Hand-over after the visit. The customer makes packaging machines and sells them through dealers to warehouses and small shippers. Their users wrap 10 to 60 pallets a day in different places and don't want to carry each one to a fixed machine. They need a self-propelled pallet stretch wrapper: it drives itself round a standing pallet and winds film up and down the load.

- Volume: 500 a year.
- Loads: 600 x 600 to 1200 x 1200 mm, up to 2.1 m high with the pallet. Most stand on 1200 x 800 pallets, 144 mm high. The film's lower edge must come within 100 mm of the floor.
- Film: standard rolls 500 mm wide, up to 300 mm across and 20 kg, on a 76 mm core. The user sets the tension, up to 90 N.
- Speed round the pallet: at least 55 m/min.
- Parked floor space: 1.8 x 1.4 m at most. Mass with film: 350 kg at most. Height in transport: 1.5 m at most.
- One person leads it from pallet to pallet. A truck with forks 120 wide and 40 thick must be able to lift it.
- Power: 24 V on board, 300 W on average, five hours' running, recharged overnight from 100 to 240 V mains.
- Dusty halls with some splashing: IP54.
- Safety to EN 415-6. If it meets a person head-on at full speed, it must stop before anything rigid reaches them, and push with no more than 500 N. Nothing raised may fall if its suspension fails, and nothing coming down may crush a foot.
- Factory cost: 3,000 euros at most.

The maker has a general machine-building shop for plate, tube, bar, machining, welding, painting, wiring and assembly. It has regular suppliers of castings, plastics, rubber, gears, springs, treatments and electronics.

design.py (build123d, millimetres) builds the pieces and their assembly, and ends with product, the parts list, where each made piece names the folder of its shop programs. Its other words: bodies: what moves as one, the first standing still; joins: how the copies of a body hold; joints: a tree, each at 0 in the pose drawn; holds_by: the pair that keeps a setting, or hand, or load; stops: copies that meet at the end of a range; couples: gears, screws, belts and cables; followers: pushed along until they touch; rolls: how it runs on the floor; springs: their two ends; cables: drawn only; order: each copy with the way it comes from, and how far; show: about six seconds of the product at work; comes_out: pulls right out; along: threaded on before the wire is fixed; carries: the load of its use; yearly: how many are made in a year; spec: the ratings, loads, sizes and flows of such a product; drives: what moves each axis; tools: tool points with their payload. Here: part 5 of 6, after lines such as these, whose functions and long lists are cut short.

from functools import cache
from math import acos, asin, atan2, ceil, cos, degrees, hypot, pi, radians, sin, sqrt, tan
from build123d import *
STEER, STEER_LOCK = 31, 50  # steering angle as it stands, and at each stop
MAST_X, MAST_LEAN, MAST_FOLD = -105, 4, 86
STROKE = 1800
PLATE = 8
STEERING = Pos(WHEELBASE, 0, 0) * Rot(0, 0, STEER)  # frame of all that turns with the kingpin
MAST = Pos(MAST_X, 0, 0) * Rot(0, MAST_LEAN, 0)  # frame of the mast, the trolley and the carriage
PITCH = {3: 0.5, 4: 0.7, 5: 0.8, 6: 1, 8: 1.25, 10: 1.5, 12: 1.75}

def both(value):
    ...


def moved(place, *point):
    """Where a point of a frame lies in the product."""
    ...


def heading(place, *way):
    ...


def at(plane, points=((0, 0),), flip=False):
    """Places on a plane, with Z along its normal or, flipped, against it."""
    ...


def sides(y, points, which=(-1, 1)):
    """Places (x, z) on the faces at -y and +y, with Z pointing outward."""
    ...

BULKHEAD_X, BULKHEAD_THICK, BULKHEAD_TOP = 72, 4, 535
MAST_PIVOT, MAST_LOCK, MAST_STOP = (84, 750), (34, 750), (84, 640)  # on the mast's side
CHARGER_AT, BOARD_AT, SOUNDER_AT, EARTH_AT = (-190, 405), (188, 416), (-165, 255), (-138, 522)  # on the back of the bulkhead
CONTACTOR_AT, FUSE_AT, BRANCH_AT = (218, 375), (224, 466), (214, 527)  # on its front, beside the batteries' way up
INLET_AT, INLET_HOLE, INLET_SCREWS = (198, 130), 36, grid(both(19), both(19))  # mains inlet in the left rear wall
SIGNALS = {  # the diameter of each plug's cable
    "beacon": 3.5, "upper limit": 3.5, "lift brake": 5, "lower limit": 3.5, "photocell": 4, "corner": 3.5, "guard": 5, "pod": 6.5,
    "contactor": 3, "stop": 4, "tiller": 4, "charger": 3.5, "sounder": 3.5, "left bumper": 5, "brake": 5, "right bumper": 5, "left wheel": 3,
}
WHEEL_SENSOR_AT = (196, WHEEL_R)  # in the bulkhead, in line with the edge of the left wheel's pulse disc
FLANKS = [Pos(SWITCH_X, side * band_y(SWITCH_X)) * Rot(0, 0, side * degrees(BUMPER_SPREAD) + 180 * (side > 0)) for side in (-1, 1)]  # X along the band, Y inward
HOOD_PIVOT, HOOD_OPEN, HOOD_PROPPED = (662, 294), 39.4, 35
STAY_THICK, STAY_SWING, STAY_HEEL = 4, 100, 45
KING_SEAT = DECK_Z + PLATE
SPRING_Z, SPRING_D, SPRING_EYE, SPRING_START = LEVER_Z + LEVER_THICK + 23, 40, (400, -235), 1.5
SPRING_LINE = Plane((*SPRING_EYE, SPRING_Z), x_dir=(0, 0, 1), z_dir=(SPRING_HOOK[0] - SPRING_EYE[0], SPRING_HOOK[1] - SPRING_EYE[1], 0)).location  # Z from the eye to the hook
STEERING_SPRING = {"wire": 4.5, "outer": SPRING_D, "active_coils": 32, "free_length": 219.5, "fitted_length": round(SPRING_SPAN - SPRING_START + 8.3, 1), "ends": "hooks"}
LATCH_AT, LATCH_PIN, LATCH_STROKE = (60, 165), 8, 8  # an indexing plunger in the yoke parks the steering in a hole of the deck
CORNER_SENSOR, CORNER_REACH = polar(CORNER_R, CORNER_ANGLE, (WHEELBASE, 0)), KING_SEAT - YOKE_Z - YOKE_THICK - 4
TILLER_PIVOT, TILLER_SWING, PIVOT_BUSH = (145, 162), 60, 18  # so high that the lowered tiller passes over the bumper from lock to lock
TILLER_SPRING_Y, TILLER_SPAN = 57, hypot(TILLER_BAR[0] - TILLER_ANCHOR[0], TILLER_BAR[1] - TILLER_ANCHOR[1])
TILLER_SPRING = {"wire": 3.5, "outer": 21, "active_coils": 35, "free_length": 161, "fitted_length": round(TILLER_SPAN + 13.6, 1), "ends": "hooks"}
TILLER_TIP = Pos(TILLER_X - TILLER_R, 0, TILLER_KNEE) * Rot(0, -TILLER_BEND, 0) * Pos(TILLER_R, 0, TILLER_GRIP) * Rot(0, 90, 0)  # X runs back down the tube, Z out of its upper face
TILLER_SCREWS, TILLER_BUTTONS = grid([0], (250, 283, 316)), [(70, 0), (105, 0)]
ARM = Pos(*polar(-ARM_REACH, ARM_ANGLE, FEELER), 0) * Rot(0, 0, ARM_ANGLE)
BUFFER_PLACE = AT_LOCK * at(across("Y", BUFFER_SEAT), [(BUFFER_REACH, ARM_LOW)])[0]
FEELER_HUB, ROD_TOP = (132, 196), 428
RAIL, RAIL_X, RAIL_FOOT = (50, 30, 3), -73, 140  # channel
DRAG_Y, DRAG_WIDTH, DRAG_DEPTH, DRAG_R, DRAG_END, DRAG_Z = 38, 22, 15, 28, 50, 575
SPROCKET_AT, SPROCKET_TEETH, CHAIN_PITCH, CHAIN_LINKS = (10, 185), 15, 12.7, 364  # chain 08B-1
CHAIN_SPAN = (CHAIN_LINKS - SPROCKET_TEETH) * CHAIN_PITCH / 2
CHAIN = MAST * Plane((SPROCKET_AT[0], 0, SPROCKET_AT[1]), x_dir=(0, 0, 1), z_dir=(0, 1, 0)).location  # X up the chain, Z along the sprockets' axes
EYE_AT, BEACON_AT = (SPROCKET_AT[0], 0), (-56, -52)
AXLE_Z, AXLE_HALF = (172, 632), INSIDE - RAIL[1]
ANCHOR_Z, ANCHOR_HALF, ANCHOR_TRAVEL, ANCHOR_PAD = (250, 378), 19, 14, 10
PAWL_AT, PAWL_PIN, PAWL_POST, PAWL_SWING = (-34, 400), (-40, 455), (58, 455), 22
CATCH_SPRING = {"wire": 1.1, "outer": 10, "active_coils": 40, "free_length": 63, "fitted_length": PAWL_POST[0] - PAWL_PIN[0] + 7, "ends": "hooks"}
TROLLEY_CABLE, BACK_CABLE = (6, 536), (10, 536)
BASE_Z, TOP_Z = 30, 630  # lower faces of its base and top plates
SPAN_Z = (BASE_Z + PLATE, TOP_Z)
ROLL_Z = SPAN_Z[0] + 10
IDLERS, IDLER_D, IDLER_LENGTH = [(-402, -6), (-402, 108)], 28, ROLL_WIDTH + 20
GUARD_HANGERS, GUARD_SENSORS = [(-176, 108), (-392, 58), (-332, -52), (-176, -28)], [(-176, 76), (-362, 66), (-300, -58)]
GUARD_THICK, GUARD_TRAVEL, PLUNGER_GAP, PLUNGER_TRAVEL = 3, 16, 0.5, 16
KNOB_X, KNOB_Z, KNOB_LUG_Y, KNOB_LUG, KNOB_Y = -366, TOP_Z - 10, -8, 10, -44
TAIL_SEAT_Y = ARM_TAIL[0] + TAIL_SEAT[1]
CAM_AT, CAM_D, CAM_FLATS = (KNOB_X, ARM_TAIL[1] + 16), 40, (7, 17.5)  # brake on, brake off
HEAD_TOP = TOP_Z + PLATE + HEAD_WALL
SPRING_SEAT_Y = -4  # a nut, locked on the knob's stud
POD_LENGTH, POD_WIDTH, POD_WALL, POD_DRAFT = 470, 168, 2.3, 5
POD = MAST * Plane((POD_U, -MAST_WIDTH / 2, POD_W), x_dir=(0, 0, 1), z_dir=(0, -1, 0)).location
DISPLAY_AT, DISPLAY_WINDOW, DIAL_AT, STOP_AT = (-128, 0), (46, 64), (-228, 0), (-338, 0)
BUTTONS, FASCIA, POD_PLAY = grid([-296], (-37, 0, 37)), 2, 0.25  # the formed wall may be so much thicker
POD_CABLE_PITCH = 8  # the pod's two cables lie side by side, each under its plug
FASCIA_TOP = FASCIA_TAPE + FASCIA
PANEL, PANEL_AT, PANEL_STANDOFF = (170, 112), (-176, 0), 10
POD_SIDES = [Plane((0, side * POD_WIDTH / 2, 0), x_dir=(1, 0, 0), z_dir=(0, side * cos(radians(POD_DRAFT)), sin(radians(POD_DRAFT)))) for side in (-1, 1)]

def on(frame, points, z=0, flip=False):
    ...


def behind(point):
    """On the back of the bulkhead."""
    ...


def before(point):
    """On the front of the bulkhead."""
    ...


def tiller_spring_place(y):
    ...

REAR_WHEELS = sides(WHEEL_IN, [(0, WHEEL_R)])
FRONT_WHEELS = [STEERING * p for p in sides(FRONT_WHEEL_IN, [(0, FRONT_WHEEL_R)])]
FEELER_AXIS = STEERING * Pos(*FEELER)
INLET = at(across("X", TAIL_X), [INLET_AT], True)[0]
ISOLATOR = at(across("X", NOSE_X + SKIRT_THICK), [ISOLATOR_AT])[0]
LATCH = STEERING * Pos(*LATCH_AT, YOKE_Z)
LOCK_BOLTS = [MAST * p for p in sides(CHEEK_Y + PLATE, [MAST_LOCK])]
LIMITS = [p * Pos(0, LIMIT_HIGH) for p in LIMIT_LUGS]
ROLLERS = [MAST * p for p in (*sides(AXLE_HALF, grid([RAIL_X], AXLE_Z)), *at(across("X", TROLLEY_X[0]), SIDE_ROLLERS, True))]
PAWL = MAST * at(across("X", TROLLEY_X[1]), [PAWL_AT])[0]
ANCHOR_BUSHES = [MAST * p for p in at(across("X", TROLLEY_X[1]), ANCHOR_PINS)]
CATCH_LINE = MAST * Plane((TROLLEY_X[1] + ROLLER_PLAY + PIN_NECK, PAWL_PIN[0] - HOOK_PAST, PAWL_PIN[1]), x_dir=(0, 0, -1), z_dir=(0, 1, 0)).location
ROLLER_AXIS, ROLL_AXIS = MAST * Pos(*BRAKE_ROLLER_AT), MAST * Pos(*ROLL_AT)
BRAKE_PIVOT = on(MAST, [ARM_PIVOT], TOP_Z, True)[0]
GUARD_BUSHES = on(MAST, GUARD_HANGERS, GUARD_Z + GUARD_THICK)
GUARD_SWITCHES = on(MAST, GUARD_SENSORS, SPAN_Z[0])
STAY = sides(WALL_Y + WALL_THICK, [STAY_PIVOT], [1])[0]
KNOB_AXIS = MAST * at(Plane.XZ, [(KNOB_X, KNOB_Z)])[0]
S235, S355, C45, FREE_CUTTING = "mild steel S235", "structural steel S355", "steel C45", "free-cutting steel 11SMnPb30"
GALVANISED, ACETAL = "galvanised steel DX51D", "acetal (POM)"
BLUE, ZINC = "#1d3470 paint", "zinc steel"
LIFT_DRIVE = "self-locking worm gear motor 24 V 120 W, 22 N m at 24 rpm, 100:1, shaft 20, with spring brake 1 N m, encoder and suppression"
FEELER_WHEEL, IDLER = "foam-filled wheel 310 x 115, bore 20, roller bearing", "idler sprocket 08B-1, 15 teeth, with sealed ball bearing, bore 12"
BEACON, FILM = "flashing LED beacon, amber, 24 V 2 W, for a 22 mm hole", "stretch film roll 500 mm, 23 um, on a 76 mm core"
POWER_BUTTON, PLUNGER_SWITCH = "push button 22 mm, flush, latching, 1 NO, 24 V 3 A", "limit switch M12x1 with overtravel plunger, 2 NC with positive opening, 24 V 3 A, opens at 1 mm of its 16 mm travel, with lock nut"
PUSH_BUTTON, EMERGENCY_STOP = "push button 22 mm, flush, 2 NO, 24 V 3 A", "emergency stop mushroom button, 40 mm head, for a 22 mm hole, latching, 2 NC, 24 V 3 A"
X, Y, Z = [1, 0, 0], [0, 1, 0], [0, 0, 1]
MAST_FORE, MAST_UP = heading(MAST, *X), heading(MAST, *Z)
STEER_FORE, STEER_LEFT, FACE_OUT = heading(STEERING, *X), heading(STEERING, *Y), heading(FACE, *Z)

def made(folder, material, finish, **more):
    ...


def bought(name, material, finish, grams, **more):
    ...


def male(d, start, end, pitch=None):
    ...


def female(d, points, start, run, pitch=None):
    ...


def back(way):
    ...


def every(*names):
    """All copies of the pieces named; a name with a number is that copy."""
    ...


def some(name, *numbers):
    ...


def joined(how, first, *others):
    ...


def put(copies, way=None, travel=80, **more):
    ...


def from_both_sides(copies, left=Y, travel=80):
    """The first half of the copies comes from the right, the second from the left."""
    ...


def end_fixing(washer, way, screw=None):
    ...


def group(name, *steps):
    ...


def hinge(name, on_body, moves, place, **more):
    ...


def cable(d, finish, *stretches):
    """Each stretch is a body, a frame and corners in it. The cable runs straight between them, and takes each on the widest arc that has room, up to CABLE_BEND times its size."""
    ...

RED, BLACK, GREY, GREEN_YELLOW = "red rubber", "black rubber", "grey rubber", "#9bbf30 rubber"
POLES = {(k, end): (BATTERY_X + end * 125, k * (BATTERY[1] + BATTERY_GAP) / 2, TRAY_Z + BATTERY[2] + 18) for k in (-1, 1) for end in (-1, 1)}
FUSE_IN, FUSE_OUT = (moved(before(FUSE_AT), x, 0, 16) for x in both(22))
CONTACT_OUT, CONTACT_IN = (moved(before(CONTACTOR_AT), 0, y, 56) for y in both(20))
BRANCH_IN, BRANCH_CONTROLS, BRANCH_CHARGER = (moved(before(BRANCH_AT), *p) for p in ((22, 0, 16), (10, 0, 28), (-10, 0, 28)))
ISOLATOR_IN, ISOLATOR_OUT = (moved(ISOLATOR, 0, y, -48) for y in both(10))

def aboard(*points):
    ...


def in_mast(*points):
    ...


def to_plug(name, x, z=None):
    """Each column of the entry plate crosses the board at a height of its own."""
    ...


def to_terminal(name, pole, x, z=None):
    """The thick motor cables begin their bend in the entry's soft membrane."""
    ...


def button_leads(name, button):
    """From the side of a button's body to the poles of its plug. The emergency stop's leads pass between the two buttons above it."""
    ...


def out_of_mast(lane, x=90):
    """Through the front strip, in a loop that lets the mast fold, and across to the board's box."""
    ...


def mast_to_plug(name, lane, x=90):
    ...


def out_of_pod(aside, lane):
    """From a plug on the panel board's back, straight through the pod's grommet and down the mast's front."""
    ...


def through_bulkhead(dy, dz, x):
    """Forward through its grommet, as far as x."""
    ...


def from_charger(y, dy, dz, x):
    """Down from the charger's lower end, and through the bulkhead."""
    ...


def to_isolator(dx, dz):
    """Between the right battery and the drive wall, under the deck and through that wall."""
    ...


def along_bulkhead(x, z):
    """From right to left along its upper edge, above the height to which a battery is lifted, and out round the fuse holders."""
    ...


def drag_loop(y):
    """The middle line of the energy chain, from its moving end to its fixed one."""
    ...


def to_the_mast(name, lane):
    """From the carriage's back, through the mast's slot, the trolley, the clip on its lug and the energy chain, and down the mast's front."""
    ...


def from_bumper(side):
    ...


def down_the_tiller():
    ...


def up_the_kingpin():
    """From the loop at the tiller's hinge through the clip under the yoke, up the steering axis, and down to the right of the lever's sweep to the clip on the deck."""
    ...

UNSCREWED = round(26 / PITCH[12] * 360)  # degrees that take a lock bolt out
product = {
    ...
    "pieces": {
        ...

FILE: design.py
        "Lift output shaft": bought(LIFT_DRIVE, "steel C45", "steel", 320),
        "Sprocket key": bought("parallel key DIN 6885 A 6 x 6 x 22", "steel C45", "steel", 6),
        "Drive sprocket": bought("sprocket 08B-1, 15 teeth, bore 20, keyway 6", "steel C45", "steel", 341, threads=[{"male": False, "d": 6, "pitch": 1, "from": [22.5, 0, 15], "to": [12.8, 0, 15]}]),
        "Sprocket set screw": {"bought": "ISO4026 M6x8"},
        "Lift chain": bought("roller chain 08B-1, simplex, 364 pitches", "steel", "grey steel", 3200),
        "Idler hanger": made("idler_hanger", S235, ZINC),
        "Tension screw, thread lock": {"bought": "ISO4017 M8x70"},
        "Tension nut": {"bought": "ISO7040 M8"},
        "Idler sprocket": bought(IDLER, "steel C45", "steel", 130),
        "Idler sprocket bearing": bought(IDLER, "bearing steel 100Cr6", "steel", 95),
        "Idler bolt": {"bought": "ISO4017 M12x60"},
        "Idler nut": {"bought": "ISO7040 M12"},
        "Pod bracket": made("pod_bracket", GALVANISED, ZINC),
        "Clinch nut": {"bought": "CLINCH M4"},
        "Pod bracket screw, nylon patch": {"bought": "ISO7380 M4x8"},
        "Pod": made("pod", "ABS", "white plastic"),
        "Pod screw, nylon patch": {"bought": "ISO7380 M4x8", "finish": ZINC},
        "Display fascia": made("display_fascia", "acrylic", "#1f4f9e plastic"),
        "Display pane": made("display_pane", "acrylic", "clear"),
        "Pod seal": bought("self-adhesive closed-cell EPDM foam tape 5 x 3", "foam", "black rubber", 2),
        "Dial seal": bought("silicone sealing washer 12 x 7 x 4, 30 Shore A", "silicone", "black rubber", 0.4),
        "Button fascia": made("button_fascia", "acrylic", "#26386e plastic"),
        "Panel board": made("panel_board", "FR4", "green plastic"),
        "Panel standoff": bought("hexagon standoff M3x10", "brass", "nickel", 2, threads=female(3, [(0, 0)], PANEL_STANDOFF, -PANEL_STANDOFF)),
        "Panel screw": {"bought": "ISO7380 M3x6", "finish": ZINC},
        "Fascia screw": {"bought": "ISO7380 M3x8", "finish": ZINC},
        "Display": bought("graphic LCD module 128 x 64, SPI, 5 V 60 mA", "glass", "#14304a plastic", 45),
        "Dial encoder": bought("rotary encoder EC11, 20 detents, push switch, knurled shaft 6", "zinc", "steel", 6),
        "Jog dial": bought("jog dial 80 mm, push fit on a knurled 6 mm shaft", "ABS", "#b9bcc4 plastic", 30),
        "Power button body": bought(POWER_BUTTON, "PA6", "chrome", 32, threads=male(22, 0, -14, 1.5)),
        "Power button cap": bought(POWER_BUTTON, "PC", "#b8d0ea plastic", 3),
        "Power button nut": bought(POWER_BUTTON, "PA6", "grey plastic", 3, threads=female(22, [(0, 0)], -FASCIA_TOP - POD_WALL, -6, 1.5)),
        "Push button body": bought(PUSH_BUTTON, "PA6", "chrome", 30, threads=male(22, 0, -14, 1.5)),
        "Push button cap": bought(PUSH_BUTTON, "PC", "#b8d0ea plastic", 3),
        "Push button nut": bought(PUSH_BUTTON, "PA6", "grey plastic", 3, threads=female(22, [(0, 0)], -FASCIA_TOP - POD_WALL, -6, 1.5)),
        "Emergency stop body": bought(EMERGENCY_STOP, "PA6", "yellow plastic", 42, threads=male(22, 0, -14, 1.5)),
        "Emergency stop head": bought(EMERGENCY_STOP, "PA6", "#e0401e plastic", 14),
        "Emergency stop nut": bought(EMERGENCY_STOP, "PA6", "grey plastic", 4, threads=female(22, [(0, 0)], -FASCIA_TOP - POD_WALL, -6, 1.5)),
        "Trolley plate": made("trolley_plate", S235, BLUE),
        "Trolley axle": made("trolley_axle", S235, BLUE),
        "Trolley neck": made("trolley_neck", S235, BLUE),
        "Trolley flange": made("trolley_flange", S235, BLUE),
        "Pawl pivot": made("pawl_pivot", S355, BLUE),
        "Pivot pad": made("pivot_pad", S235, BLUE),
        "Energy chain lug": made("energy_chain_lug", S235, BLUE),
        "Energy chain end": bought("end link with eye for energy chain 15 x 22, radius 28", "PA6-GF30", "black plastic", 8),
        "Energy chain screw, thread lock": {"bought": "ISO7380 M6x10"},
        "Lug clip": bought("cushioned P-clip DIN 3016 for a 9 mm bundle", "steel", ZINC, 4),
        "Chain anchor": made("chain_anchor", S235, ZINC),
        "Anchor pad": made("anchor_pad", S235, ZINC),
        "Attachment link": bought("winged plate of a K2 attachment connecting link for roller chain 08B-1", "steel", "grey steel", 9),
        "Link screw, thread lock": {"bought": "ISO4762 M4x25"},
        "Guide roller": made("guide_roller", "PA6", "white nylon"),
        "Roller bush": made("roller_bush", FREE_CUTTING, ZINC),
        "Roller screw, thread lock": {"bought": "ISO4762 M8x25"},
        "Eccentric bush": made("eccentric_bush", FREE_CUTTING, ZINC),
        "Eccentric screw, thread lock": {"bought": "ISO4762 M8x30"},
        "Catch pawl": made("catch_pawl", "wear steel 450 HB", "blackened steel"),
        "Pawl pin": bought("grooved pin with neck DIN 1469 8 x 25", "steel", "steel", 9),
        "Catch spring screw": {"bought": "ISO4762 M6x35"},
        "Catch spring nut": {"bought": "ISO4032 M6"},
        "Catch spring": made("catch_spring", "spring steel", "blackened steel"),
        "Carriage back": made("carriage_back", S235, BLUE),
        "Carriage base": made("carriage_base", S235, BLUE),
        "Carriage top": made("carriage_top", S235, BLUE),
        "Knob lug": made("knob_lug", S235, BLUE, threads=female(10, [(KNOB_X, KNOB_Z)], KNOB_LUG, -KNOB_LUG)),
        "Carriage lock washer": bought("wedge-lock washer pair DIN 25201 for M10, 10.7 x 16.6 x 2", "steel", ZINC, 2),
        "Carriage screw": {"bought": "ISO4762 M10x20"},
        "Roller shaft": made("roller_shaft", "hardened shaft steel", "steel"),
        "Shaft spacer": made("shaft_spacer", FREE_CUTTING, ZINC),
        "Roller spacer tube": made("roller_spacer_tube", S235, ZINC),
        "Wave washer": bought("wave washer for preloading a 6202 bearing, 34.4 x 29.2 x 0.3, 3.5 high when free", "spring steel", "blackened steel", 0.6, flexible=True),
        "Bearing 6202 outer ring": {"bought": "BEARING 6202"},
        "Bearing 6202 inner ring": {"bought": "BEARING 6202"},
        "Roller tube": made("roller_tube", S235, ZINC),
        "Roller cover": made("roller_cover", "rubber NBR", "black rubber"),
        "Roller plug": made("roller_plug", FREE_CUTTING, ZINC),
        "Brake drum": made("brake_drum", C45, "blackened steel"),
        "Idler shaft": made("idler_shaft", FREE_CUTTING, ZINC),
        "Idler tube": made("idler_tube", "aluminium 6063-T6", "aluminium"),
        "Idler bush": made("idler_bush", ACETAL, "black plastic"),
        "Idler sleeve": made("idler_sleeve", S235, ZINC),
        "Shaft screw": {"bought": "ISO10642 M8x20"},
        "Idler screw": {"bought": "ISO10642 M6x20"},
        "Roll spindle": made("roll_spindle", FREE_CUTTING, ZINC),
        "Lower cone": made("lower_cone", ACETAL, "black plastic"),
        "Cone tube": made("cone_tube", "aluminium 6063-T6", "aluminium"),
        "Upper cone": made("upper_cone", ACETAL, "black plastic"),
        "Film core": bought(FILM, "card", "#b08d6a card", 600, prop=True),
        "Stretch film": bought(FILM, "LDPE", "#dde1e3 plastic", 8900, prop=True),
        "Carriage guard": made("carriage_guard", S235, BLUE),
        "Guard bush": made("guard_bush", FREE_CUTTING, ZINC),
        "Guard screw": {"bought": "ISO7380 M8x40"},
        "Guard nut": {"bought": "ISO7040 M8"},
        "Guard switch": bought(PLUNGER_SWITCH, "brass", "nickel", 50, threads=male(12, 0, -PLATE, 1)),
        "Guard switch plunger": bought(PLUNGER_SWITCH, "steel", "steel", 7),
        "Grommet": bought("open sleeve grommet for a hole 20", "rubber", "black rubber", 2),
        "Large grommet": bought("open sleeve grommet for a hole 32", "rubber", "black rubber", 3),
        "Pod grommet": bought("membrane grommet IP65 for a hole 32, for two cables", "rubber", "black rubber", 5),
        "Small grommet": bought("open sleeve grommet for a hole 16", "rubber", "black rubber", 1),
        "Harness grommet": bought("open sleeve grommet for a hole 66 x 38", "rubber", "black rubber", 5),
        "Brake arm": made("brake_arm", S235, ZINC),
        "Brake shoe": made("brake_shoe", S235, ZINC),
        "Brake lining": bought("moulded friction lining 6 x 40, radius 38", "phenolic", "#5a4636 plastic", 32),
        "Shoe screw, thread lock": {"bought": "ISO4762 M4x25"},
        "Brake spring": made("brake_spring", "spring steel", "blackened steel"),
        "Brake knob": bought("star knob 58 with stud M10x60", "PA6", "black plastic", 76, threads=male(10, 0, -60)),
        "Spring seat nut, thread lock": {"bought": "ISO4032 M10"},
        "Selector cam": made("selector_cam", C45, "blackened steel"),
        "Selector lever": bought("control lever 80, bore 12, with counterbored cross hole for M4", "PA6-GF30", "black plastic", 35),
        "Selector screw, nylon patch": {"bought": "ISO7380 M4x10", "finish": "blackened steel"},
        "Head cover": made("head_cover", "ABS", "#1d3470 plastic"),
        "Head cover screw": {"bought": "ISO7380 M4x10"},
        "Photocell": bought("diffuse photoelectric sensor 50 x 50 x 17, 2 m, 24 V PNP", "ABS", "black plastic", 45),
        "Photocell screw": {"bought": "ISO4762 M4x25"},
    },
    "bodies": {
        "chassis": every("Floor plate"),
        "drive wheel": every(
            "Traction output shaft", "Wheel key", "Rear wheel centre-1", "Rear tyre-1", "End washer-1", "End screw, thread lock-1", "Wheel disc-1", "Disc screw, thread lock-1",
            "Disc screw, thread lock-2", "Disc screw, thread lock-3",
        ),
        "free wheel": every(
            "Rear wheel centre-2", "Rear tyre-2", "End washer-2", "End washer-3", "End screw, thread lock-2", "End screw, thread lock-3", "Wheel disc-2", "Disc screw, thread lock-4",
            "Disc screw, thread lock-5", "Disc screw, thread lock-6", "Bearing 6205 inner ring-1", "Bearing 6205 inner ring-2", "Bearing spacer-1", "Stub axle", "Pulse disc",
        ),
        "steering": every(
            "Bearing 6205 inner ring-3", "Bearing 6205 inner ring-4", "Bearing spacer-2", "Yoke", "Kingpin", "Steering cheek", "Front axle", "Spring bar-1", "Kingpin spacer", "Steering lever",
            "Spring post", "End washer-4", "End washer-5", "End washer-6", "End washer-7", "End screw, thread lock-4", "End screw, thread lock-5", "End screw, thread lock-6",
            "Kingpin screw, thread lock", "Cable clip-1", "Clip screw, thread lock-1", "Pivot bush-1", "Pivot bush-2", "Tiller pivot bolt, thread lock", "Tiller spring", "Crush sleeve-4", "Crush sleeve-5", "Tube plug-2", "Feeler arm",
            "Feeler boss", "Arm bolt", "Arm nut", "Feeler rod", "Feeler clamp bolt, thread lock", "Feeler knob", "Steering latch", *some("Bar washer", 1, 3), *some("Bar screw, thread lock", 1, 3),
        ),
        "latch pin": every("Steering latch pin"),
        "isolator lever": every("Isolator lever"),
        "tiller": every(
            "Spring bar-2", "Tiller fork", "Tiller pad", "Tiller tube", "Grip loop", "Crush sleeve-1", "Crush sleeve-2", "Crush sleeve-3", "Tiller bolt", "Tiller nut", "Drive button", "Tube plug-1",
            *some("Bar washer", 2, 4), *some("Bar screw, thread lock", 2, 4),
        ),
        "right front wheel": every("Front wheel centre-1", "Front tyre-1"),
        "left front wheel": every("Front wheel centre-2", "Front tyre-2"),
        "feeler wheel": every("Feeler rim", "Feeler tyre"),
        "hood": every("Hood", "Right nose insert", "Left nose insert", "Hood bracket", "Hood hinge"),
        "stay": every("Hood stay"),
        "mast": every(
            "Right mast shell", "Left mast shell", "Guide rail", "Hinge pad", "Drive pad", "Cable peg", "Catch rack", "Front strip", "Head plate", "Mast bush", "Mast pivot bolt", "Foot bracket",
            "Foot screw, thread lock", "Idler bridge", "Bridge screw", "Lift buffer", "Lift limit switch", "Mast cap", "Cap post", "Lifting eye", "Beacon base", "Beacon lens", "Beacon nut",
            "Lift gearmotor", "Lift drive screw, thread lock", "Lift chain", "Idler hanger", "Tension screw, thread lock", "Tension nut", "Idler sprocket bearing", "Idler bolt", "Idler nut", "Pod bracket",
            "Clinch nut", "Pod bracket screw, nylon patch", "Pod", "Pod screw, nylon patch", "Display fascia", "Button fascia", "Panel board", "Panel standoff", "Panel screw", "Fascia screw",
            "Display", "Dial encoder", "Jog dial", "Power button body", "Power button cap", "Power button nut", "Push button body", "Push button cap", "Push button nut", "Emergency stop body",
            "Emergency stop head", "Emergency stop nut", "Grommet-3", "Pod grommet", "Pod seal", "Display pane", "Dial seal", "Limit lug", "Harness grommet", "Hatch cover", "Hatch screw, thread lock", "Energy chain end-2",
            "Energy chain screw, thread lock-2",
        ),
        "right lock bolt": every("Mast lock bolt-1"),
        "left lock bolt": every("Mast lock bolt-2"),
        "lift sprocket": every("Lift output shaft", "Sprocket key", "Drive sprocket", "Sprocket set screw"),
        "idler sprocket": every("Idler sprocket"),
        "carriage": every(
            "Trolley plate", "Trolley axle", "Trolley neck", "Trolley flange", "Pawl pivot", "Pivot pad", "Energy chain lug", "Energy chain end-1", "Energy chain screw, thread lock-1", "Roller bush",
            "Roller screw, thread lock", "Eccentric bush", "Eccentric screw, thread lock", "End washer-9", "End screw, thread lock-8", "Catch spring screw", "Catch spring nut", "Catch spring",
            "Carriage back", "Carriage base", "Carriage top", "Knob lug", "Carriage lock washer", "Carriage screw", "Roller shaft", "Shaft spacer", "Bearing 6202 inner ring", "Roller spacer tube", "Idler shaft",
            "Idler sleeve", "Shaft screw", "Idler screw", "Roll spindle", "End washer-8", "End screw, thread lock-7", "Guard switch", "Small grommet", "Brake spring", "Head cover", "Head cover screw",
            "Photocell", "Photocell screw", "Lug clip", "Clip screw, thread lock-3",
        ),
        "anchor": every("Chain anchor", "Anchor pad", "Attachment link", "Link screw, thread lock"),
        **{f"guide roller {k}": [f"Guide roller-{k}"] for k in range(1, len(ROLLERS) + 1)},
        "guard": every("Guard bush", "Carriage guard", "Guard screw", "Guard nut"),
        "pawl": every("Catch pawl", "Pawl pin"),
        "brake roller": every("Bearing 6202 outer ring", "Roller tube", "Roller cover", "Roller plug", "Brake drum", "Wave washer"),
        "first idler": every("Idler tube-1", "Idler bush-1", "Idler bush-3"),
        "second idler": every("Idler tube-2", "Idler bush-2", "Idler bush-4"),
        "roll": every("Lower cone", "Cone tube", "Upper cone", "Film core", "Stretch film"),
        **{f"plunger {k}": [f"Guard switch plunger-{k}"] for k in range(1, len(GUARD_SENSORS) + 1)},
        "brake arm": every("Brake arm", "Brake shoe", "Brake lining", "Shoe screw, thread lock"),
        "knob": every("Brake knob", "Spring seat nut, thread lock"),
        "selector": every("Selector cam", "Selector lever", "Selector screw, nylon patch"),
    },
    # Screws that go into tapped steel or aluminium are set with medium thread lock, except the mast's lock bolts, the carriage's screws on their wedge-lock washers, and those that hold plastic or lie in the pod.
    "joins": [
        # MIG fillet welds
        *joined("weld", "Floor plate", "Fork pocket", "Drive wall", "Free wall", "Front wall", "Bulkhead", "Mast cheek"),
        *joined("weld", "Drive wall", "Front wall", "Bulkhead", "Rear wall", "Right skirt", "Deck"),
        *joined("weld", "Free wall", "Front wall", "Bulkhead", "Inlet wall", "Left skirt", "Deck"),
        *joined("weld", "Bulkhead", "Mast cheek", "Battery tray", "Box wall"),
        *joined("weld", "Box wall-1", "Box wall-2"),
        *joined("weld", "Battery tray", "Fork pocket"),
        *joined("weld", "Deck", "Front wall", "Right skirt", "Left skirt", "Stop post", "Spring anchor", "Hinge lug"),
        *joined("weld", "Buffer lug", "Free wall", "Left skirt", "Deck"),
        *[[f"Hinge lug-{k}", f"Hood pivot-{k}", "weld"] for k in (1, 2)],
        *joined("weld", "Yoke", "Kingpin", "Steering cheek"),
        *joined("weld", "Front axle", "Steering cheek"),
        *joined("weld", "Spring bar-1", "Steering cheek"),
        *joined("weld", "Tiller pad", "Tiller fork"),
        *joined("weld", "Spring bar-2", "Tiller fork"),
        *joined("weld", "Steering lever", "Spring post"),
        *joined("weld", "Tiller tube", "Grip loop", *some("Crush sleeve", 1, 2, 3)),
        *joined("weld", "Feeler arm", "Feeler boss", *some("Crush sleeve", 4, 5)),
        *joined("weld", "Right mast shell", "Guide rail-1", "Hinge pad-1", "Front strip", "Head plate"),
        *joined("weld", "Left mast shell", "Guide rail-2", "Hinge pad-2", "Drive pad", "Cable peg", "Front strip", "Head plate"),
        *joined("weld", "Idler bridge", "Cap post", "Limit lug-2"),
        *joined("weld", "Foot bracket", "Limit lug-1"),
        *joined("weld", "Guide rail-1", "Catch rack"),
        *joined("weld", "Trolley plate", "Trolley axle", "Trolley neck", "Pivot pad", "Energy chain lug"),
        *joined("weld", "Pivot pad", "Pawl pivot"),
        *joined("weld", "Trolley neck", "Trolley flange"),
        *joined("weld", "Carriage back", "Carriage base", "Carriage top"),
        *joined("weld", "Carriage top", "Knob lug"),
        # Bonded with polyurethane or acrylic adhesive, or with retaining compound
        *joined("glue", "Hood", "Hood bracket", "Hood hinge", "Right nose insert", "Left nose insert"),
        *joined("glue", "Bumper band", "Bumper facing"),
        *joined("glue", "Pod", "Display fascia", "Button fascia"),
        *joined("glue", "Display fascia", "Display pane"),
        *joined("glue", "Board cover", "Cover gasket"),
        *joined("glue", "Right mast shell", "Pod seal"),
        *joined("glue", "Roller tube", "Roller cover", "Roller plug", "Brake drum"),
        *joined("glue", "Brake shoe", "Brake lining"),  # hot-cured brake adhesive
        # Pressed, soldered or laid in place
        *joined("press", "Stop post", "Stop sleeve"),
        *[[f"Bearing housing-{(k + 1) // 2}", f"Bearing 6205 outer ring-{k}", "press"] for k in (1, 2, 3, 4)],
        *joined("press", "Tiller tube", "Tube plug-1"),
        *joined("press", "Feeler arm", "Tube plug-2"),
        *joined("press", "Roller plug", "Bearing 6202 outer ring-1"),
        *joined("press", "Idler tube-1", "Idler bush-1", "Idler bush-3"),
        *joined("press", "Idler tube-2", "Idler bush-2", "Idler bush-4"),
        *joined("press", "Cone tube", "Lower cone", "Upper cone"),
        *joined("press", "Catch pawl", "Pawl pin"),
        *joined("press", "Dial encoder", "Jog dial"),
        *[[f"{wall}-1", f"Grommet-{k + 1}", "press"] for k, wall in enumerate(("Front wall", "Front wall", "Idler bridge", "Drive wall"))],
        *[[f"{wall}-1", f"Small grommet-{k + 1}", "press"] for k, wall in enumerate(("Trolley plate", "Carriage back", "Carriage top"))],
        *joined("press", "Bulkhead", "Large grommet", "Cable entry"),
        *joined("press", "Right mast shell", "Pod grommet"),
        *joined("press", "Front strip", "Harness grommet"),
        *joined("press", "Right skirt", *some("Bumper nut", 1, 2)),
        *joined("press", "Left skirt", *some("Bumper nut", 3, 4)),
        *joined("press", "Right mast shell", *some("Clinch nut", 1, 2, 3, 4, 9, 10, 11, 12)),
        *joined("press", "Pod bracket", *some("Clinch nut", 5, 6, 7, 8, 13, 14)),
        *joined("solder", "Panel board", "Display", "Dial encoder"),
        *joined("rests", "Film core", "Lower cone"),
        *[[battery, "Battery tray-1", "rests"] for battery in every("Battery")],
    ],
    "joints": [
        hinge("traction", "chassis", "drive wheel", REAR_WHEELS[0] * Rot(180, 0, 0)),
        hinge("free wheel", "chassis", "free wheel", REAR_WHEELS[1]),
        # A quarter turn switches the battery off; the switch's own stops and detent hold the lever at either end.
        hinge("isolator", "chassis", "isolator lever", ISOLATOR * Pos(0, 0, 8), range=[-90, 0], holds_by=["Isolator lever-1", "Battery isolator-1"]),
        # The spring turns the steering until the feeler meets the pallet. Away from a pallet the latch parks it at the angle drawn.
        hinge("steering", "chassis", "steering", STEERING * Pos(0, 0, KING_SEAT), range=[-STEER_LOCK - STEER, STEER_LOCK - STEER], holds_by="load"),
        {"name": "steering latch", "type": "slide", "on": "steering", "moves": "latch pin", "at": moved(LATCH, 0, 0, 0), "axis": Z, "range": [0, LATCH_STROKE], "holds_by": ["Steering latch pin-1", "Steering latch-1"]},
        hinge("right front wheel", "steering", "right front wheel", FRONT_WHEELS[0] * Rot(180, 0, 0)),
        hinge("left front wheel", "steering", "left front wheel", FRONT_WHEELS[1]),
        hinge("feeler wheel", "steering", "feeler wheel", FEELER_AXIS * Pos(0, 0, sum(FEELER_HUB) / 2)),

        hinge("tiller", "steering", "tiller", STEERING * at(Plane.XZ, [TILLER_PIVOT], True)[0], range=[0, TILLER_SWING]),
        *[{**hinge(name, "mast", name, place), "type": "screw", "pitch": PITCH[12], "range": [0, UNSCREWED], "comes_out": True} for name, place in zip(("right lock bolt", "left lock bolt"), LOCK_BOLTS)],
        # The mast is folded only for transport, with the carriage down and a hoist on the lifting eye.
        hinge("mast fold", "chassis", "mast", MAST * at(Plane.XZ, [MAST_PIVOT], True)[0], range=[0, MAST_FOLD], holds_by="hand", after={"right lock bolt": UNSCREWED, "left lock bolt": UNSCREWED, "tiller": TILLER_SWING}),
        hinge("hood", "chassis", "hood", sides(0, [HOOD_PIVOT], [1])[0], range=[0, HOOD_OPEN], holds_by="hand"),
        hinge("hood stay", "chassis", "stay", STAY * Rot(180, 0, 0), range=[0, STAY_SWING], holds_by="hand", after={"hood": HOOD_OPEN}),
        {"name": "lift", "type": "slide", "on": "mast", "moves": "carriage", "at": moved(MAST, RAIL_X, 0, sum(AXLE_Z) / 2), "axis": MAST_UP, "range": [0, STROKE]},
        hinge("lift sprocket", "mast", "lift sprocket", CHAIN),
        hinge("idler sprocket", "mast", "idler sprocket", CHAIN * Pos(CHAIN_SPAN, 0)),
        *[hinge(f"guide roller {k + 1}", "carriage", f"guide roller {k + 1}", place) for k, place in enumerate(ROLLERS)],
        {"name": "chain anchor", "type": "slide", "on": "carriage", "moves": "anchor", "at": moved(ANCHOR_BUSHES[0], 0, 0, 8), "axis": MAST_UP, "range": [-ANCHOR_TRAVEL, 0], "holds_by": ["Attachment link-1", "Lift chain-1"]},
        hinge("fall catch", "carriage", "pawl", PAWL, range=[-PAWL_SWING, 0]),
        {"name": "guard", "type": "slide", "on": "carriage", "moves": "guard", "at": moved(GUARD_BUSHES[0], 0, 0, 0), "axis": MAST_UP, "range": [0, GUARD_TRAVEL], "holds_by": "load"},
        *[{"name": f"guard switch {k}", "type": "slide", "on": "carriage", "moves": f"plunger {k}", "at": moved(place, 0, 0, 0), "axis": MAST_UP, "range": [0, PLUNGER_TRAVEL]} for k, place in enumerate(GUARD_SWITCHES, 1)],
        hinge("brake roller", "carriage", "brake roller", ROLLER_AXIS * Pos(0, 0, 300)),
        *[hinge(name, "carriage", name, place) for name, place in zip(("first idler", "second idler"), on(MAST, IDLERS, 300))],
        hinge("film roll", "carriage", "roll", ROLL_AXIS * Pos(0, 0, 300)),
        hinge("brake shoe", "carriage", "brake arm", BRAKE_PIVOT * Rot(180, 0, 0), range=[0, 1.6]),
        {**hinge("brake knob", "carriage", "knob", KNOB_AXIS), "type": "screw", "pitch": PITCH[10], "range": [-1200, 960]},
        hinge("selector", "carriage", "selector", MAST * Pos(*CAM_AT, TOP_Z), holds_by=["Selector cam-1", "Brake arm-1"]),
    ],
    "stops": [
        {"joint": "steering", "at": -STEER_LOCK - STEER, "between": ["Yoke-1", "Stop sleeve-1"]},
        {"joint": "steering", "at": STEER_LOCK - STEER, "between": ["Feeler arm-1", "Steering buffer-1"]},
        *[{"joint": "tiller", "at": angle, "between": ["Spring bar-2", "Steering cheek-1"]} for angle in (0, TILLER_SWING)],
        *[{"joint": "mast fold", "at": angle, "between": ["Mast bush-2", "Mast cheek-1"]} for angle in (0, MAST_FOLD)],
        {"joint": "hood", "at": 0, "between": ["Hood bracket-1", "Drive wall-1"]},
        {"joint": "hood", "at": HOOD_OPEN, "between": ["Hood-1", "Grip loop-1"]},
        *[{"joint": "hood stay", "at": angle, "between": ["Hood stay-1", "Deck-1"]} for angle in (0, STAY_SWING)],
        {"joint": "lift", "at": 0, "between": ["Trolley plate-1", "Lift buffer-1"]},
        {"joint": "lift", "at": STROKE, "between": ["Trolley plate-1", "Lift buffer-2"]},
        *[{"joint": "chain anchor", "at": way, "between": ["Chain anchor-1", "Roller bush-6"]} for way in (-ANCHOR_TRAVEL, 0)],
        {"joint": "fall catch", "at": -PAWL_SWING, "between": ["Catch pawl-1", "Trolley neck-1"]},
        {"joint": "guard", "at": 0, "between": ["Guard bush-1", "Carriage base-1"]},
        {"joint": "guard", "at": GUARD_TRAVEL, "between": ["Carriage guard-1", "Carriage base-1"]},
        *[{"joint": f"guard switch {k}", "at": way, "between": [f"Guard switch plunger-{k}", f"Guard switch-{k}"]} for k in (1, 2, 3) for way in (0, PLUNGER_TRAVEL)],
        *[{"joint": "steering latch", "at": way, "between": ["Steering latch pin-1", "Steering latch-1"]} for way in (0, LATCH_STROKE)],
        {"joint": "brake shoe", "at": 0, "between": ["Brake lining-1", "Brake drum-1"]},
    ],
    "couples": [
        {"follows": "lift sprocket", "drive": "lift", "ratio": 360 / (SPROCKET_TEETH * CHAIN_PITCH), "between": ["Drive sprocket-1", "Attachment link-1"], "belt": "Lift chain-1"},
        {"follows": "idler sprocket", "drive": "lift sprocket", "between": ["Idler sprocket-1", "Drive sprocket-1"], "belt": "Lift chain-1"},
    ],
    "followers": [
        {"joint": "brake shoe", "between": ["Brake arm-1", "Selector cam-1"], "toward": -1},
        {"joint": "fall catch", "between": ["Catch pawl-1", "Chain anchor-1"], "toward": -1},
        *[{"joint": f"guard switch {k}", "between": [f"Guard switch plunger-{k}", "Carriage guard-1"], "toward": -1} for k in (1, 2, 3)],
    ],
    "springs": [
        {"copy": "Steering spring-1", "from": ["chassis", moved(SPRING_LINE, 0, 0, SPRING_START)], "to": ["steering", moved(SPRING_LINE, 0, 0, SPRING_START + STEERING_SPRING["fitted_length"])]},
        *[{"copy": f"Tiller spring-{k + 1}", "from": ["steering", moved(STEERING * tiller_spring_place(y), 0, 0, 0)], "to": ["tiller", moved(STEERING * tiller_spring_place(y), 0, 0, TILLER_SPRING["fitted_length"])]} for k, y in enumerate(both(TILLER_SPRING_Y))],
        {"copy": "Catch spring-1", "from": ["pawl", moved(CATCH_LINE, 0, 0, 0)], "to": ["carriage", moved(CATCH_LINE, 0, 0, CATCH_SPRING["fitted_length"])]},
        {"copy": "Brake spring-1", "from": ["brake arm", moved(KNOB_AXIS, 0, 0, -TAIL_SEAT_Y)], "to": ["knob", moved(KNOB_AXIS, 0, 0, -SPRING_SEAT_Y - 8.4)]},
    ],
    "drives": [
        {"joint": "traction", "by": ["Traction gearmotor-1", "Traction output shaft-1"], "rated": 25, "peak": 50, "speed": 474, "brake": True},  # 79 rpm, in the tightest turn; the controller holds the cart's middle to 55 m/min
        {"joint": "lift", "by": ["Lift gearmotor-1", "Lift output shaft-1"], "rated": 700, "peak": 1400, "speed": 76, "brake": True},  # 4.6 m/min; the brake stops it, and the worm holds it as well
    ],
    "tools": [{"on": "Lower cone-1", "at": moved(ROLL_AXIS, 0, 0, ROLL_Z), "payload_kg": 20}],
    "rolls": {"along": X, "wheels": [["traction", "Rear tyre-1"], ["free wheel", "Rear tyre-2"]], "driven_by": "traction"},
    # Rails
    #   24 V battery: two 12 V 75 Ah blocks in series, with an isolator in the minus lead and a 40 A fuse in the plus lead, 6 mm2. The boots on posts and studs are left out
    #   24 V charging: 10 A in 2.5 mm2, behind a 15 A fuse beside the main one
    #   mains, 100 to 240 V: from the inlet in the rear wall to the sealed charger; its earth goes on to a screw of its own in the bulkhead
    #   24 V drives: through the main contactor to the board's two bridges, 23 A lasting and 40 A at peak; a resistor charges their capacitors before the contactor closes
    #   24 V controls: 1.5 mm2 behind a 5 A fuse beside the main one, then 3 A on the board and the pod's power button, 1.5 A
    #   5 V logic: step-down module on the control board, 0.25 A, for both boards and both encoders
    # Loads and inputs, each with its own cable to the control board
    #   traction motor, 16 A and 30 A at peak: bridge U1 and U2, 2 x 4 mm2; its brake, 0.5 A: Q1, and its encoder, in one cable of five cores
    #   lift motor, 6.5 A and 15 A at peak: bridge U3 and U4, 2 x 4 mm2; its brake, 0.3 A: Q2, and its encoder, in one cable of five cores
    #   contactor coil: Q3; beacon: Q4; sounder: Q5
    #   limit switches, tiller buttons and charger interlock: inputs of the controller U6; if a limit is missed, the buffer stops the trolley and U6 trips on the motor's current
    #   wheel sensor: an input of U6, which holds the mean of both rear wheels to 55 m/min, and stops the cart if either count fails
    #   speed watch U9, a small controller apart from U6: it reads the traction encoder and the wheel sensor too, and opens channel 1 of the stop circuit above 57 m/min
    #   corner sensor: an input of U6, which counts four releases to a lap, and stops the cart if the sensor stays on for 2 m of travel; round loads are wrapped by the traction encoder's count
    #   pod: RS-485, 5 V, power button and stop channel 1 in a cable of seven cores; stop channel 2 and the release in a cable of two
    # Plugs are of three series, JST XH, XA and PH. Two are alike in series and poles only where a swap does no harm: beacon and sounder, the five sensors, and the two bumper switches.
    # Stop circuit, in two channels: the emergency stop, both bumper switches and the three guard switches each have two contacts that are forced open.
    #   Channel 1 runs through all of them in series to the contactor's coil and both brakes. Any of them cuts both drives and sets the brakes; suppressor diodes let the coils drop fast.
    #   Channel 2 goes to the gates U8, past the controller: the emergency stop shuts both bridges off, the bumper blocks forward travel, and the guard blocks the way down.
    #   The controller holds a stop until reset, and locks out if the channels disagree or the drives' rail stays up behind the open contactor.
    #   To get free, the tiller's reverse button bridges the bumper in channel 1, and the pod's reset button, held down, bridges bumper and guard while the carriage creeps up.
    #   Neither bridges the emergency stop or channel 2, so the machine can only move away from what it has met.
    "cables": [
        cable(6, RED, aboard(POLES[-1, 1], *[(*POLES[k, 1][:2], 345) for k in (-1, 1)], POLES[1, 1])),
        cable(6, RED, aboard(POLES[1, -1], (*POLES[1, -1][:2], 400), (92, 160, FUSE_AT[1]), FUSE_IN)),
        cable(6, RED, aboard(FUSE_OUT, (92, 276, FUSE_AT[1]), (170, 254, 440), (170, *CONTACT_IN[1:]), CONTACT_IN)),
        cable(6, RED, aboard(CONTACT_OUT, (160, *CONTACT_OUT[1:])), *to_terminal("supply", 1, 160)),
        cable(6, RED, aboard(FUSE_OUT, *[(92, 272, p[1]) for p in (FUSE_AT, BRANCH_AT)], BRANCH_IN)),
        cable(3, RED, aboard(BRANCH_CONTROLS, (120, *BRANCH_CONTROLS[1:])), *to_terminal("supply", 0, 120, 500)),
        cable(6, BLACK, aboard(POLES[-1, -1], (*POLES[-1, -1][:2], 348), (126, -214, 348)), to_isolator(0, -4), aboard(ISOLATOR_IN)),
        cable(6, BLACK, aboard(ISOLATOR_OUT, *to_isolator(3, 3)[:1:-1], (136, -220, 320)), along_bulkhead(94, 504), *to_terminal("supply", 2, 150, 492)),
        cable(3.5, RED, *from_charger(-196, 8, 8, 100), along_bulkhead(84, 503)[:5], aboard((124, 170, 520), (124, *BRANCH_CHARGER[1:]), BRANCH_CHARGER)),
        cable(3.5, BLACK, *from_charger(-186, 10, 1, 112), to_isolator(-4, 3), aboard(ISOLATOR_OUT)),
        cable(7, BLACK, aboard(moved(INLET, 0, 0, -32), (-130, *INLET_AT), (-96, 124, 104), (-56, 80, 45), (-48, -84, 45), (-26, -128, 116), (22, -150, 200), (34, -160, 280), (34, -160, 310))),
        cable(3, GREEN_YELLOW, aboard((40, -178, 500), (40, -178, EARTH_AT[1]), (BULKHEAD_X - 2, -178, EARTH_AT[1]), moved(behind(EARTH_AT), -14, 0, 2))),
        cable(SIGNALS["charger"], GREY, *from_charger(-226, 0, 10, 104), along_bulkhead(84, 508), *to_plug("charger", 128, 498)),
        cable(9, BLACK, aboard((-30, -182, 268), (0, -182, 268), (40, -229, 272)), through_bulkhead(-3, -5, 120), along_bulkhead(94, 514), *to_terminal("traction", 0.5, 138, 502)),
        cable(SIGNALS["brake"], GREY, aboard((-30, -182, 286), (0, -182, 286), (40, -234, 282)), through_bulkhead(-8, 5, 110), along_bulkhead(84, 514), *to_plug("brake", 130, 504)),
        cable(SIGNALS["sounder"], GREY, aboard(moved(behind(SOUNDER_AT), -18, 12, 20), (44, -216, 243), (44, -219, 270)), through_bulkhead(7, -7, 106), along_bulkhead(84, 520), *to_plug("sounder", 126, 510)),
        cable(SIGNALS["contactor"], GREY, aboard(moved(before(CONTACTOR_AT), 17, 10, 24), (100, 252, 385)), *to_plug("contactor", 112, 388)),
        cable(SIGNALS["left bumper"], GREY, from_bumper(1), aboard((112, 244, 280)), *to_plug("left bumper", 112, 336)),
        cable(SIGNALS["left wheel"], GREY, aboard(moved(before(WHEEL_SENSOR_AT), 0, 0, 18), (112, *WHEEL_SENSOR_AT), (100, 222, 262)), *to_plug("left wheel", 98, 308)),
        cable(SIGNALS["right bumper"], GREY, from_bumper(-1), aboard((120, -214, 320)), along_bulkhead(92, 523), *to_plug("right bumper", 142, 513)),
        cable(SIGNALS["corner"], GREY, aboard(*[(*CORNER_SENSOR, z) for z in (KING_SEAT + 18, 298)], (450, 184, 304), (380, 212, 312), (220, 244, 306)), *to_plug("corner", 180)),
        cable(4, GREY, ("tiller", STEERING * TILLER_TIP, *[(x, y, 0) for (x, _), way in zip(TILLER_BUTTONS, (1, -1)) for y in (8, 28)[::way]])),
        cable(
            SIGNALS["tiller"],
            GREY,
            ("tiller", STEERING * TILLER_TIP, (TILLER_BUTTONS[1][0] + 8, 0, -2), (160, 16, 0)),
            down_the_tiller(),
            *up_the_kingpin(),
            aboard((462, 40, 263), (430, 140, 298), (380, 205, 318), (220, 240, 312)),
            *to_plug("tiller", 176),
        ),
        cable(9, BLACK, in_mast((70, 20, 290), (98, 20, 310)), *out_of_mast(3.2), *to_terminal("lift", 0.5, 180, 508)),
        cable(SIGNALS["lift brake"], GREY, in_mast((56, 60, 469), (56, 60, 490), (90, 18, 525)), *mast_to_plug("lift brake", 2.2)),
        cable(SIGNALS["lower limit"], GREY, ("mast", LIMITS[0], (0, 0, 18), (0, 0, 40)), in_mast((104, -46, 156), (104, -46, 460)), *mast_to_plug("lower limit", -2.5, 100)),
        cable(SIGNALS["upper limit"], GREY, ("mast", LIMITS[1], (0, 0, 18), (0, 0, 40)), in_mast((80, 42, 2452), (98, -24, 2320), (96, -30, 800)), *mast_to_plug("upper limit", -1.8)),
        cable(SIGNALS["beacon"], GREY, in_mast((BEACON_AT[0] + 11, BEACON_AT[1], 2525), (42, -47, 2525), (42, -47, 2506), (42, -47, 2470), (96, -52, 2300), (96, -38, 800)), *mast_to_plug("beacon", -1.1)),
        cable(SIGNALS["pod"], GREY, *out_of_pod(0, -50), *mast_to_plug("pod", -0.2)),
        cable(SIGNALS["stop"], GREY, *out_of_pod(POD_CABLE_PITCH, -58), *mast_to_plug("stop", -3.2)),
        cable(SIGNALS["photocell"], GREY, ("carriage", MAST, *[(-180, y, HEAD_TOP + 13) for y in (73, 58)], (-180, 58, TOP_Z), (-180, 58, BACK_CABLE[1] + 2.5)), *to_the_mast("photocell", 1), *mast_to_plug("photocell", 1.5)),
        cable(SIGNALS["guard"], GREY, ("carriage", MAST, *[(*GUARD_SENSORS[0], z) for z in (SPAN_Z[0] + 44, 120)], (-166, 46, 270), (-180, 50, BACK_CABLE[1] - 2.5)), *to_the_mast("guard", -1), *mast_to_plug("guard", 0.8)),
        cable(5, GREY, ("carriage", MAST, (-353, 66, SPAN_Z[0] + 30), (-338, 56, SPAN_Z[0] + 22), (-326, 30, SPAN_Z[0] + 3), (-304, -14, SPAN_Z[0] + 3), (-300, -49, SPAN_Z[0] + 30))),
        cable(5, GREY, ("carriage", MAST, (-291, -58, SPAN_Z[0] + 30), (-254, -28, SPAN_Z[0] + 3), (-196, 36, SPAN_Z[0] + 3), (-176, 67, SPAN_Z[0] + 30))),
        cable(DRAG_DEPTH, "black plastic", *drag_loop(DRAG_Y)),
        *[lead for name, button in zip(("power", "start", "reset", "stop"), (*BUTTONS, STOP_AT)) for lead in button_leads(name, button)],
    ],
    "order": [
        put("Floor plate"),
        put("Fork pocket", Z),
        group("bulkhead", put("Bulkhead"), put("Box wall-1", back(X)), put("Box wall-2", back(X))),
        put("@bulkhead", Z, 120),
        put("Mast cheek", back(X), 320),
        put("Battery tray", Z, 500),
        put("Front wall", X),
        *from_both_sides(["Drive wall-1", "Free wall-1"]),
        put(every("Rear wall", "Inlet wall"), back(X)),
        group("right skirt", put("Right skirt"), put(some("Bumper nut", 1, 2), back(X), 20)),
        group("left skirt", put("Left skirt"), put(some("Bumper nut", 3, 4), back(X), 20)),
        put("@right skirt", back(Y), 120),
        put("@left skirt", Y, 120),
        put("Buffer lug", Z, 120),
        put("Deck", Z, 150),
        put("Stop post", Z),
        put(every("Spring anchor", "Hinge lug"), Z),
        *from_both_sides("Hood pivot", travel=20),
        put("Stop sleeve", back(Z)),
        put("Steering buffer", heading(BUFFER_PLACE, *Z), 30),
        put(every("Corner sensor", "Cable clip-2"), Z),
        put("Corner sensor nut", back(Z), 20),
        put("Clip screw, thread lock-2", Z),
        put(["Grommet-1", "Grommet-2", "Large grommet-1", "Cable entry-1"], X, 20),
        put("Grommet-4", path=[[0, 100, 0], [0, 0, 200]]),
        # Electrics on the bulkhead
        put(every("Charger", "Sounder", "Earth lug", "Mains inlet"), back(X)),
        put("Inlet screw", back(X)),
        put(every("Main contactor", "Fuse holder", "Branch fuse holder"), X),
        put(every("Battery isolator", "Isolator lever"), X),
        put(every("Isolator screw", "Lashing bolt"), X),
        put("Board standoff", back(X)),
        put("Control board", back(X)),
        put("Board screw", back(X)),
        put("Cover pillar", back(X)),
        group("board cover", put("Board cover"), put("Cover gasket", X, 20)),
        put("@board cover", back(X)),
        put(some("Unit screw, thread lock", *range(1, 12)), back(X)),
        put(some("Unit screw, thread lock", *range(12, 18)), X),
        # Rear axle
        put(every("Traction gearmotor", "Traction output shaft"), path=[[0, 60.5, 0], [-100, 0, 0], [0, 0, 500]]),
        put("Gearbox screw, thread lock", back(Y)),
        put("Wheel key", X, 20),
        group("free hub", put("Bearing housing-1"), put(["Bearing 6205 outer ring-1", "Bearing 6205 inner ring-1"], Y), put("Bearing spacer-1", back(Y)), put(["Bearing 6205 outer ring-2", "Bearing 6205 inner ring-2"], back(Y)), put("Stub axle", Y, 120), put("End washer-3", back(Y), 30), put("Pulse disc", back(Y), 30), put("End screw, thread lock-3", back(Y), 30)),
        put("@free hub", path=[[0, -62, 0], [-60, 0, 0], [0, 0, 500]]),
        put(some("Housing screw, thread lock", 1, 2, 3, 4), Y),
        put("Wheel sensor", path=[[80, 0, 0], [0, -60, 0], [0, 0, 500]]),
        *from_both_sides(every("Rear wheel centre-1", "Rear tyre-1", "Rear wheel centre-2", "Rear tyre-2")),
        *end_fixing(1, back(Y)),
        *end_fixing(2, Y),
        *from_both_sides("Wheel disc"),
        *from_both_sides("Disc screw, thread lock"),
        # Steering
        group("king hub", put("Bearing housing-2"), put(["Bearing 6205 outer ring-3", "Bearing 6205 inner ring-3"], back(Z)), put("Bearing spacer-2", Z), put(["Bearing 6205 outer ring-4", "Bearing 6205 inner ring-4"], Z)),
        put("@king hub", Z),
        put(some("Housing screw, thread lock", 5, 6, 7, 8), back(Z)),
        group("tiller bracket", put("Tiller pad"), put("Tiller fork", back(STEER_FORE)), put("Spring bar-2", STEER_LEFT, 140)),
        group(
            "feeler",
            put("Feeler arm"),
            put(["Feeler boss-1", *some("Crush sleeve", 4, 5)], Z),
            put("Tube plug-2", heading(STEERING * ARM, *X)),
            put("Feeler rod", back(Z), 200),
            put("Feeler clamp bolt, thread lock", STEER_FORE),
            put("Feeler knob", Z),
            put(every("Feeler rim", "Feeler tyre"), back(Z), 120),
            *end_fixing(7, back(Z), 6),
        ),
        group(
            "yoke",
            put("Yoke"),
            put("Kingpin", Z),
            put("Steering cheek", back(Z)),
            put("Front axle", STEER_LEFT, 260),
            put("Spring bar-1", STEER_LEFT, 140),
            put("@tiller bracket", STEER_FORE, 140),
            *from_both_sides(some("Pivot bush", 1, 2), STEER_LEFT, 20),
            *from_both_sides("Tiller pivot bolt, thread lock", STEER_LEFT, 30),
            *from_both_sides("Tiller spring", STEER_LEFT),
            *from_both_sides("Bar washer", STEER_LEFT),
            *from_both_sides("Bar screw, thread lock", STEER_LEFT),
            *from_both_sides(every("Front wheel centre-1", "Front tyre-1", "Front wheel centre-2", "Front tyre-2"), STEER_LEFT),
            *end_fixing(5, back(STEER_LEFT), 4),
            *end_fixing(6, STEER_LEFT, 5),
            put("@feeler", heading(STEERING * ARM, *X), 200),
            put("Arm bolt", Z),
            put("Arm nut", back(Z), 20),
            put(every("Steering latch", "Steering latch pin"), back(Z), 40),
            put("Cable clip-1", back(Z), 200),
            put("Clip screw, thread lock-1", back(Z), 200),
        ),
        put("@yoke", back(Z), 120),
        put("Kingpin spacer", Z),
        group("steering lever", put("Steering lever"), put("Spring post", Z)),
        put("@steering lever", Z),
        put("End washer-4", Z, 30),
        put("Kingpin screw, thread lock", Z, 30),
        group("spring eye", put("Spring eye"), put("Spring eye nut-1", heading(SPRING_LINE, 0, 0, -1))),
        put("@spring eye", heading(SPRING_LINE, *Z), 50),
        put("Spring eye nut-2", heading(SPRING_LINE, 0, 0, -1), 40),
        put("Steering spring", Z),
        # Bumper
        put(["Right switch bracket-1", "Left switch bracket-1"], back(Z), 90),
        put("Bracket screw, thread lock", X, 20),
        group(
            "bumper",
            put("Bumper band"),
            *[step for k, flank in enumerate(FLANKS) for step in (
                put(f"Bumper vane-{k + 1}", heading(flank, *Y), 30),
                put(some("Vane screw", 2 * k + 1, 2 * k + 2), heading(flank, 0, -1, 0), 30),
                put(some("Vane nut", 2 * k + 1, 2 * k + 2), heading(flank, *Y), 30),
            )],
            put("Bumper facing", X, 200),
        ),
        put("@bumper", X, 500),
        put("Bumper screw, thread lock", X, 20),
        put("Bumper switch", back(Z), 40),
        # Mast, with the trolley and the lift drive
        group("right half", put("Right mast shell"), put(["Guide rail-1", "Hinge pad-1", *some("Clinch nut", 1, 2, 3, 4, 9, 10, 11, 12)], Y, 120), put("Catch rack", MAST_FORE, 40)),
        group("left half", put("Left mast shell"), put(every("Guide rail-2", "Hinge pad-2", "Drive pad", "Cable peg"), back(Y), 120)),
        group(
            "trolley",
            put("Trolley plate"),
            put(every("Trolley axle", "Pivot pad"), back(MAST_FORE)),
            put("Pawl pivot", back(MAST_FORE)),
            put("Trolley neck", back(MAST_FORE)),
            put("Trolley flange", back(MAST_FORE)),
            put("Energy chain lug", MAST_FORE),
            put(every("Chain anchor", "Small grommet-1"), MAST_FORE),
            put(["Anchor pad-1", *some("Roller bush", 6, 7)], MAST_FORE),
            put(["Attachment link-1", *some("Roller screw, thread lock", 6, 7)], MAST_FORE),
            put(some("Link screw, thread lock", 3, 4), MAST_FORE),
            *[step for name in ("Guide roller", "Roller bush", "Roller screw, thread lock") for step in from_both_sides(some(name, 1, 2, 3, 4))],
            *[put(copies, back(MAST_FORE), 40) for copies in (some("Guide roller", 5, 6, 7, 8), "Eccentric bush", "Eccentric screw, thread lock")],
            put(every("Energy chain end-1", "Lug clip"), back(Y)),
            put(every("Energy chain screw, thread lock-1", "Clip screw, thread lock-3"), back(Y)),
            group("pawl", put("Catch pawl"), put("Pawl pin", MAST_FORE)),
            put("@pawl", MAST_FORE),
            *end_fixing(8, MAST_FORE, 7),
            put("Catch spring nut", MAST_FORE),
            put("Catch spring screw", MAST_FORE),
            put("Catch spring", MAST_UP),
        ),
        group("lift drive", put(every("Lift gearmotor", "Lift output shaft")), put("Sprocket key", MAST_UP, 20), put("Drive sprocket", back(Y)), put("Sprocket set screw", MAST_UP, 20)),
        group("bridge plate", put("Idler bridge"), put("Cap post", MAST_UP), put("Limit lug-2", back(MAST_UP)), put("Lift limit switch-2", MAST_FORE, 40)),
        group(
            "bridge",
            put("Idler hanger"),
            put("Tension screw, thread lock", back(MAST_UP)),
            put(every("Idler sprocket", "Idler sprocket bearing"), back(Y)),
            put("Idler bolt", back(Y)),
            put("Idler nut", Y),
            put("@bridge plate", MAST_UP),
            put(every("Tension nut", "Grommet-3"), MAST_UP),
            put("Lift buffer-2", back(MAST_UP)),
        ),
        group("foot", put("Foot bracket"), put("Limit lug-1", MAST_UP), put("Lift buffer-1", MAST_UP), put("Lift limit switch-1", MAST_FORE, 40)),
        group("cap", put("Mast cap"), put(every("Beacon base", "Beacon lens"), MAST_UP), put("Beacon nut", back(MAST_UP))),
        group(
            "mast",
            put("@right half"),
            put("Front strip", Y, 200),
            put("@left half", Y, 200),
            put("Head plate", MAST_UP),
            put("Harness grommet", MAST_FORE),
            put("Energy chain end-2", path=[[0, -DRAG_Y, 0], heading(MAST, -220, 0, 0)]),
            put("Energy chain screw, thread lock-2", back(Y), 180),
            put("@trolley", back(MAST_UP), 620),
            put("@lift drive", back(MAST_UP), 400),
            put("Lift drive screw, thread lock", Y),
            put("@bridge", MAST_UP, 200),
            put("Bridge screw", MAST_UP),
            put("Lift chain", in_place="threaded"),  # through the hatch its ends go on the pins of the link's first plate, and the second plate closes it
            put("Attachment link-2", back(Y), 130),
            put(some("Link screw, thread lock", 1, 2), MAST_FORE, 180),
            put("Hatch cover", back(Y)),
            put("Hatch screw, thread lock", back(Y)),
            put("@foot", back(MAST_UP)),
            *from_both_sides("Foot screw, thread lock"),
            put("@cap", MAST_UP),
            put("Lifting eye", MAST_UP),
        ),
        put("@mast", back(X), 400),
        *from_both_sides("Mast bush"),
        *from_both_sides("Mast pivot bolt"),
        *from_both_sides("Mast lock bolt"),
        # Pod
        group("pod seat", put("Pod bracket"), *[put(some("Clinch nut", 5 + 2 * k, 6 + 2 * k), heading(POD * side.location, 0, 0, -1), 20) for k, side in enumerate(POD_SIDES)], put(some("Clinch nut", 13, 14), back(FACE_OUT), 20)),
        put("@pod seat", back(Y)),
        put(every("Pod bracket screw, nylon patch", "Pod grommet", "Pod seal"), back(Y)),
        group("panel", put("Panel board"), put(every("Display", "Dial encoder", "Panel standoff"), FACE_OUT), put("Dial seal", FACE_OUT), put(some("Panel screw", 3, 4, 5, 6), back(FACE_OUT))),
        group(
            "pod",
            put("Pod"),
            put(every("Display fascia", "Button fascia"), FACE_OUT),
            put("Display pane", back(FACE_OUT)),
            put("@panel", back(FACE_OUT)),
            put(every("Panel screw-1", "Panel screw-2", "Fascia screw", "Jog dial"), FACE_OUT),
            put(every("Power button body", "Power button cap"), FACE_OUT),
            *[put([f"Push button body-{k}", f"Push button cap-{k}"], FACE_OUT) for k in (1, 2)],
            put(every("Emergency stop body", "Emergency stop head"), FACE_OUT),
            put(every("Power button nut", "Push button nut", "Emergency stop nut"), back(FACE_OUT)),
        ),
        put("@pod", back(Y), 120),
        put(some("Pod screw, nylon patch", 1, 2), heading(POD * POD_SIDES[0].location, *Z), 20),
        put(some("Pod screw, nylon patch", 3, 4), heading(POD * POD_SIDES[1].location, *Z), 20),
        put(some("Pod screw, nylon patch", 5, 6), FACE_OUT, 20),
        # Film carriage
        group(
            "brake roller",
            put("Roller tube"),
            put("Roller cover", back(MAST_UP), 560),
            put("Roller plug", back(MAST_UP)),
            put("Brake drum", MAST_UP),
            put(["Bearing 6202 outer ring-1", "Bearing 6202 inner ring-1"], back(MAST_UP)),
            put("Roller spacer tube", MAST_UP, 620),
            put("Wave washer", MAST_UP),
            put(["Bearing 6202 outer ring-2", "Bearing 6202 inner ring-2"], MAST_UP),
            put("Roller shaft", MAST_UP, 620),
            *from_both_sides("Shaft spacer", MAST_UP),
        ),
        *[group(f"idler {k}", put(f"Idler tube-{k}"), *from_both_sides(some("Idler bush", k, k + 2), MAST_UP), put(f"Idler shaft-{k}", MAST_UP, 620), put(f"Idler sleeve-{k}", MAST_UP, 120)) for k in (1, 2)],
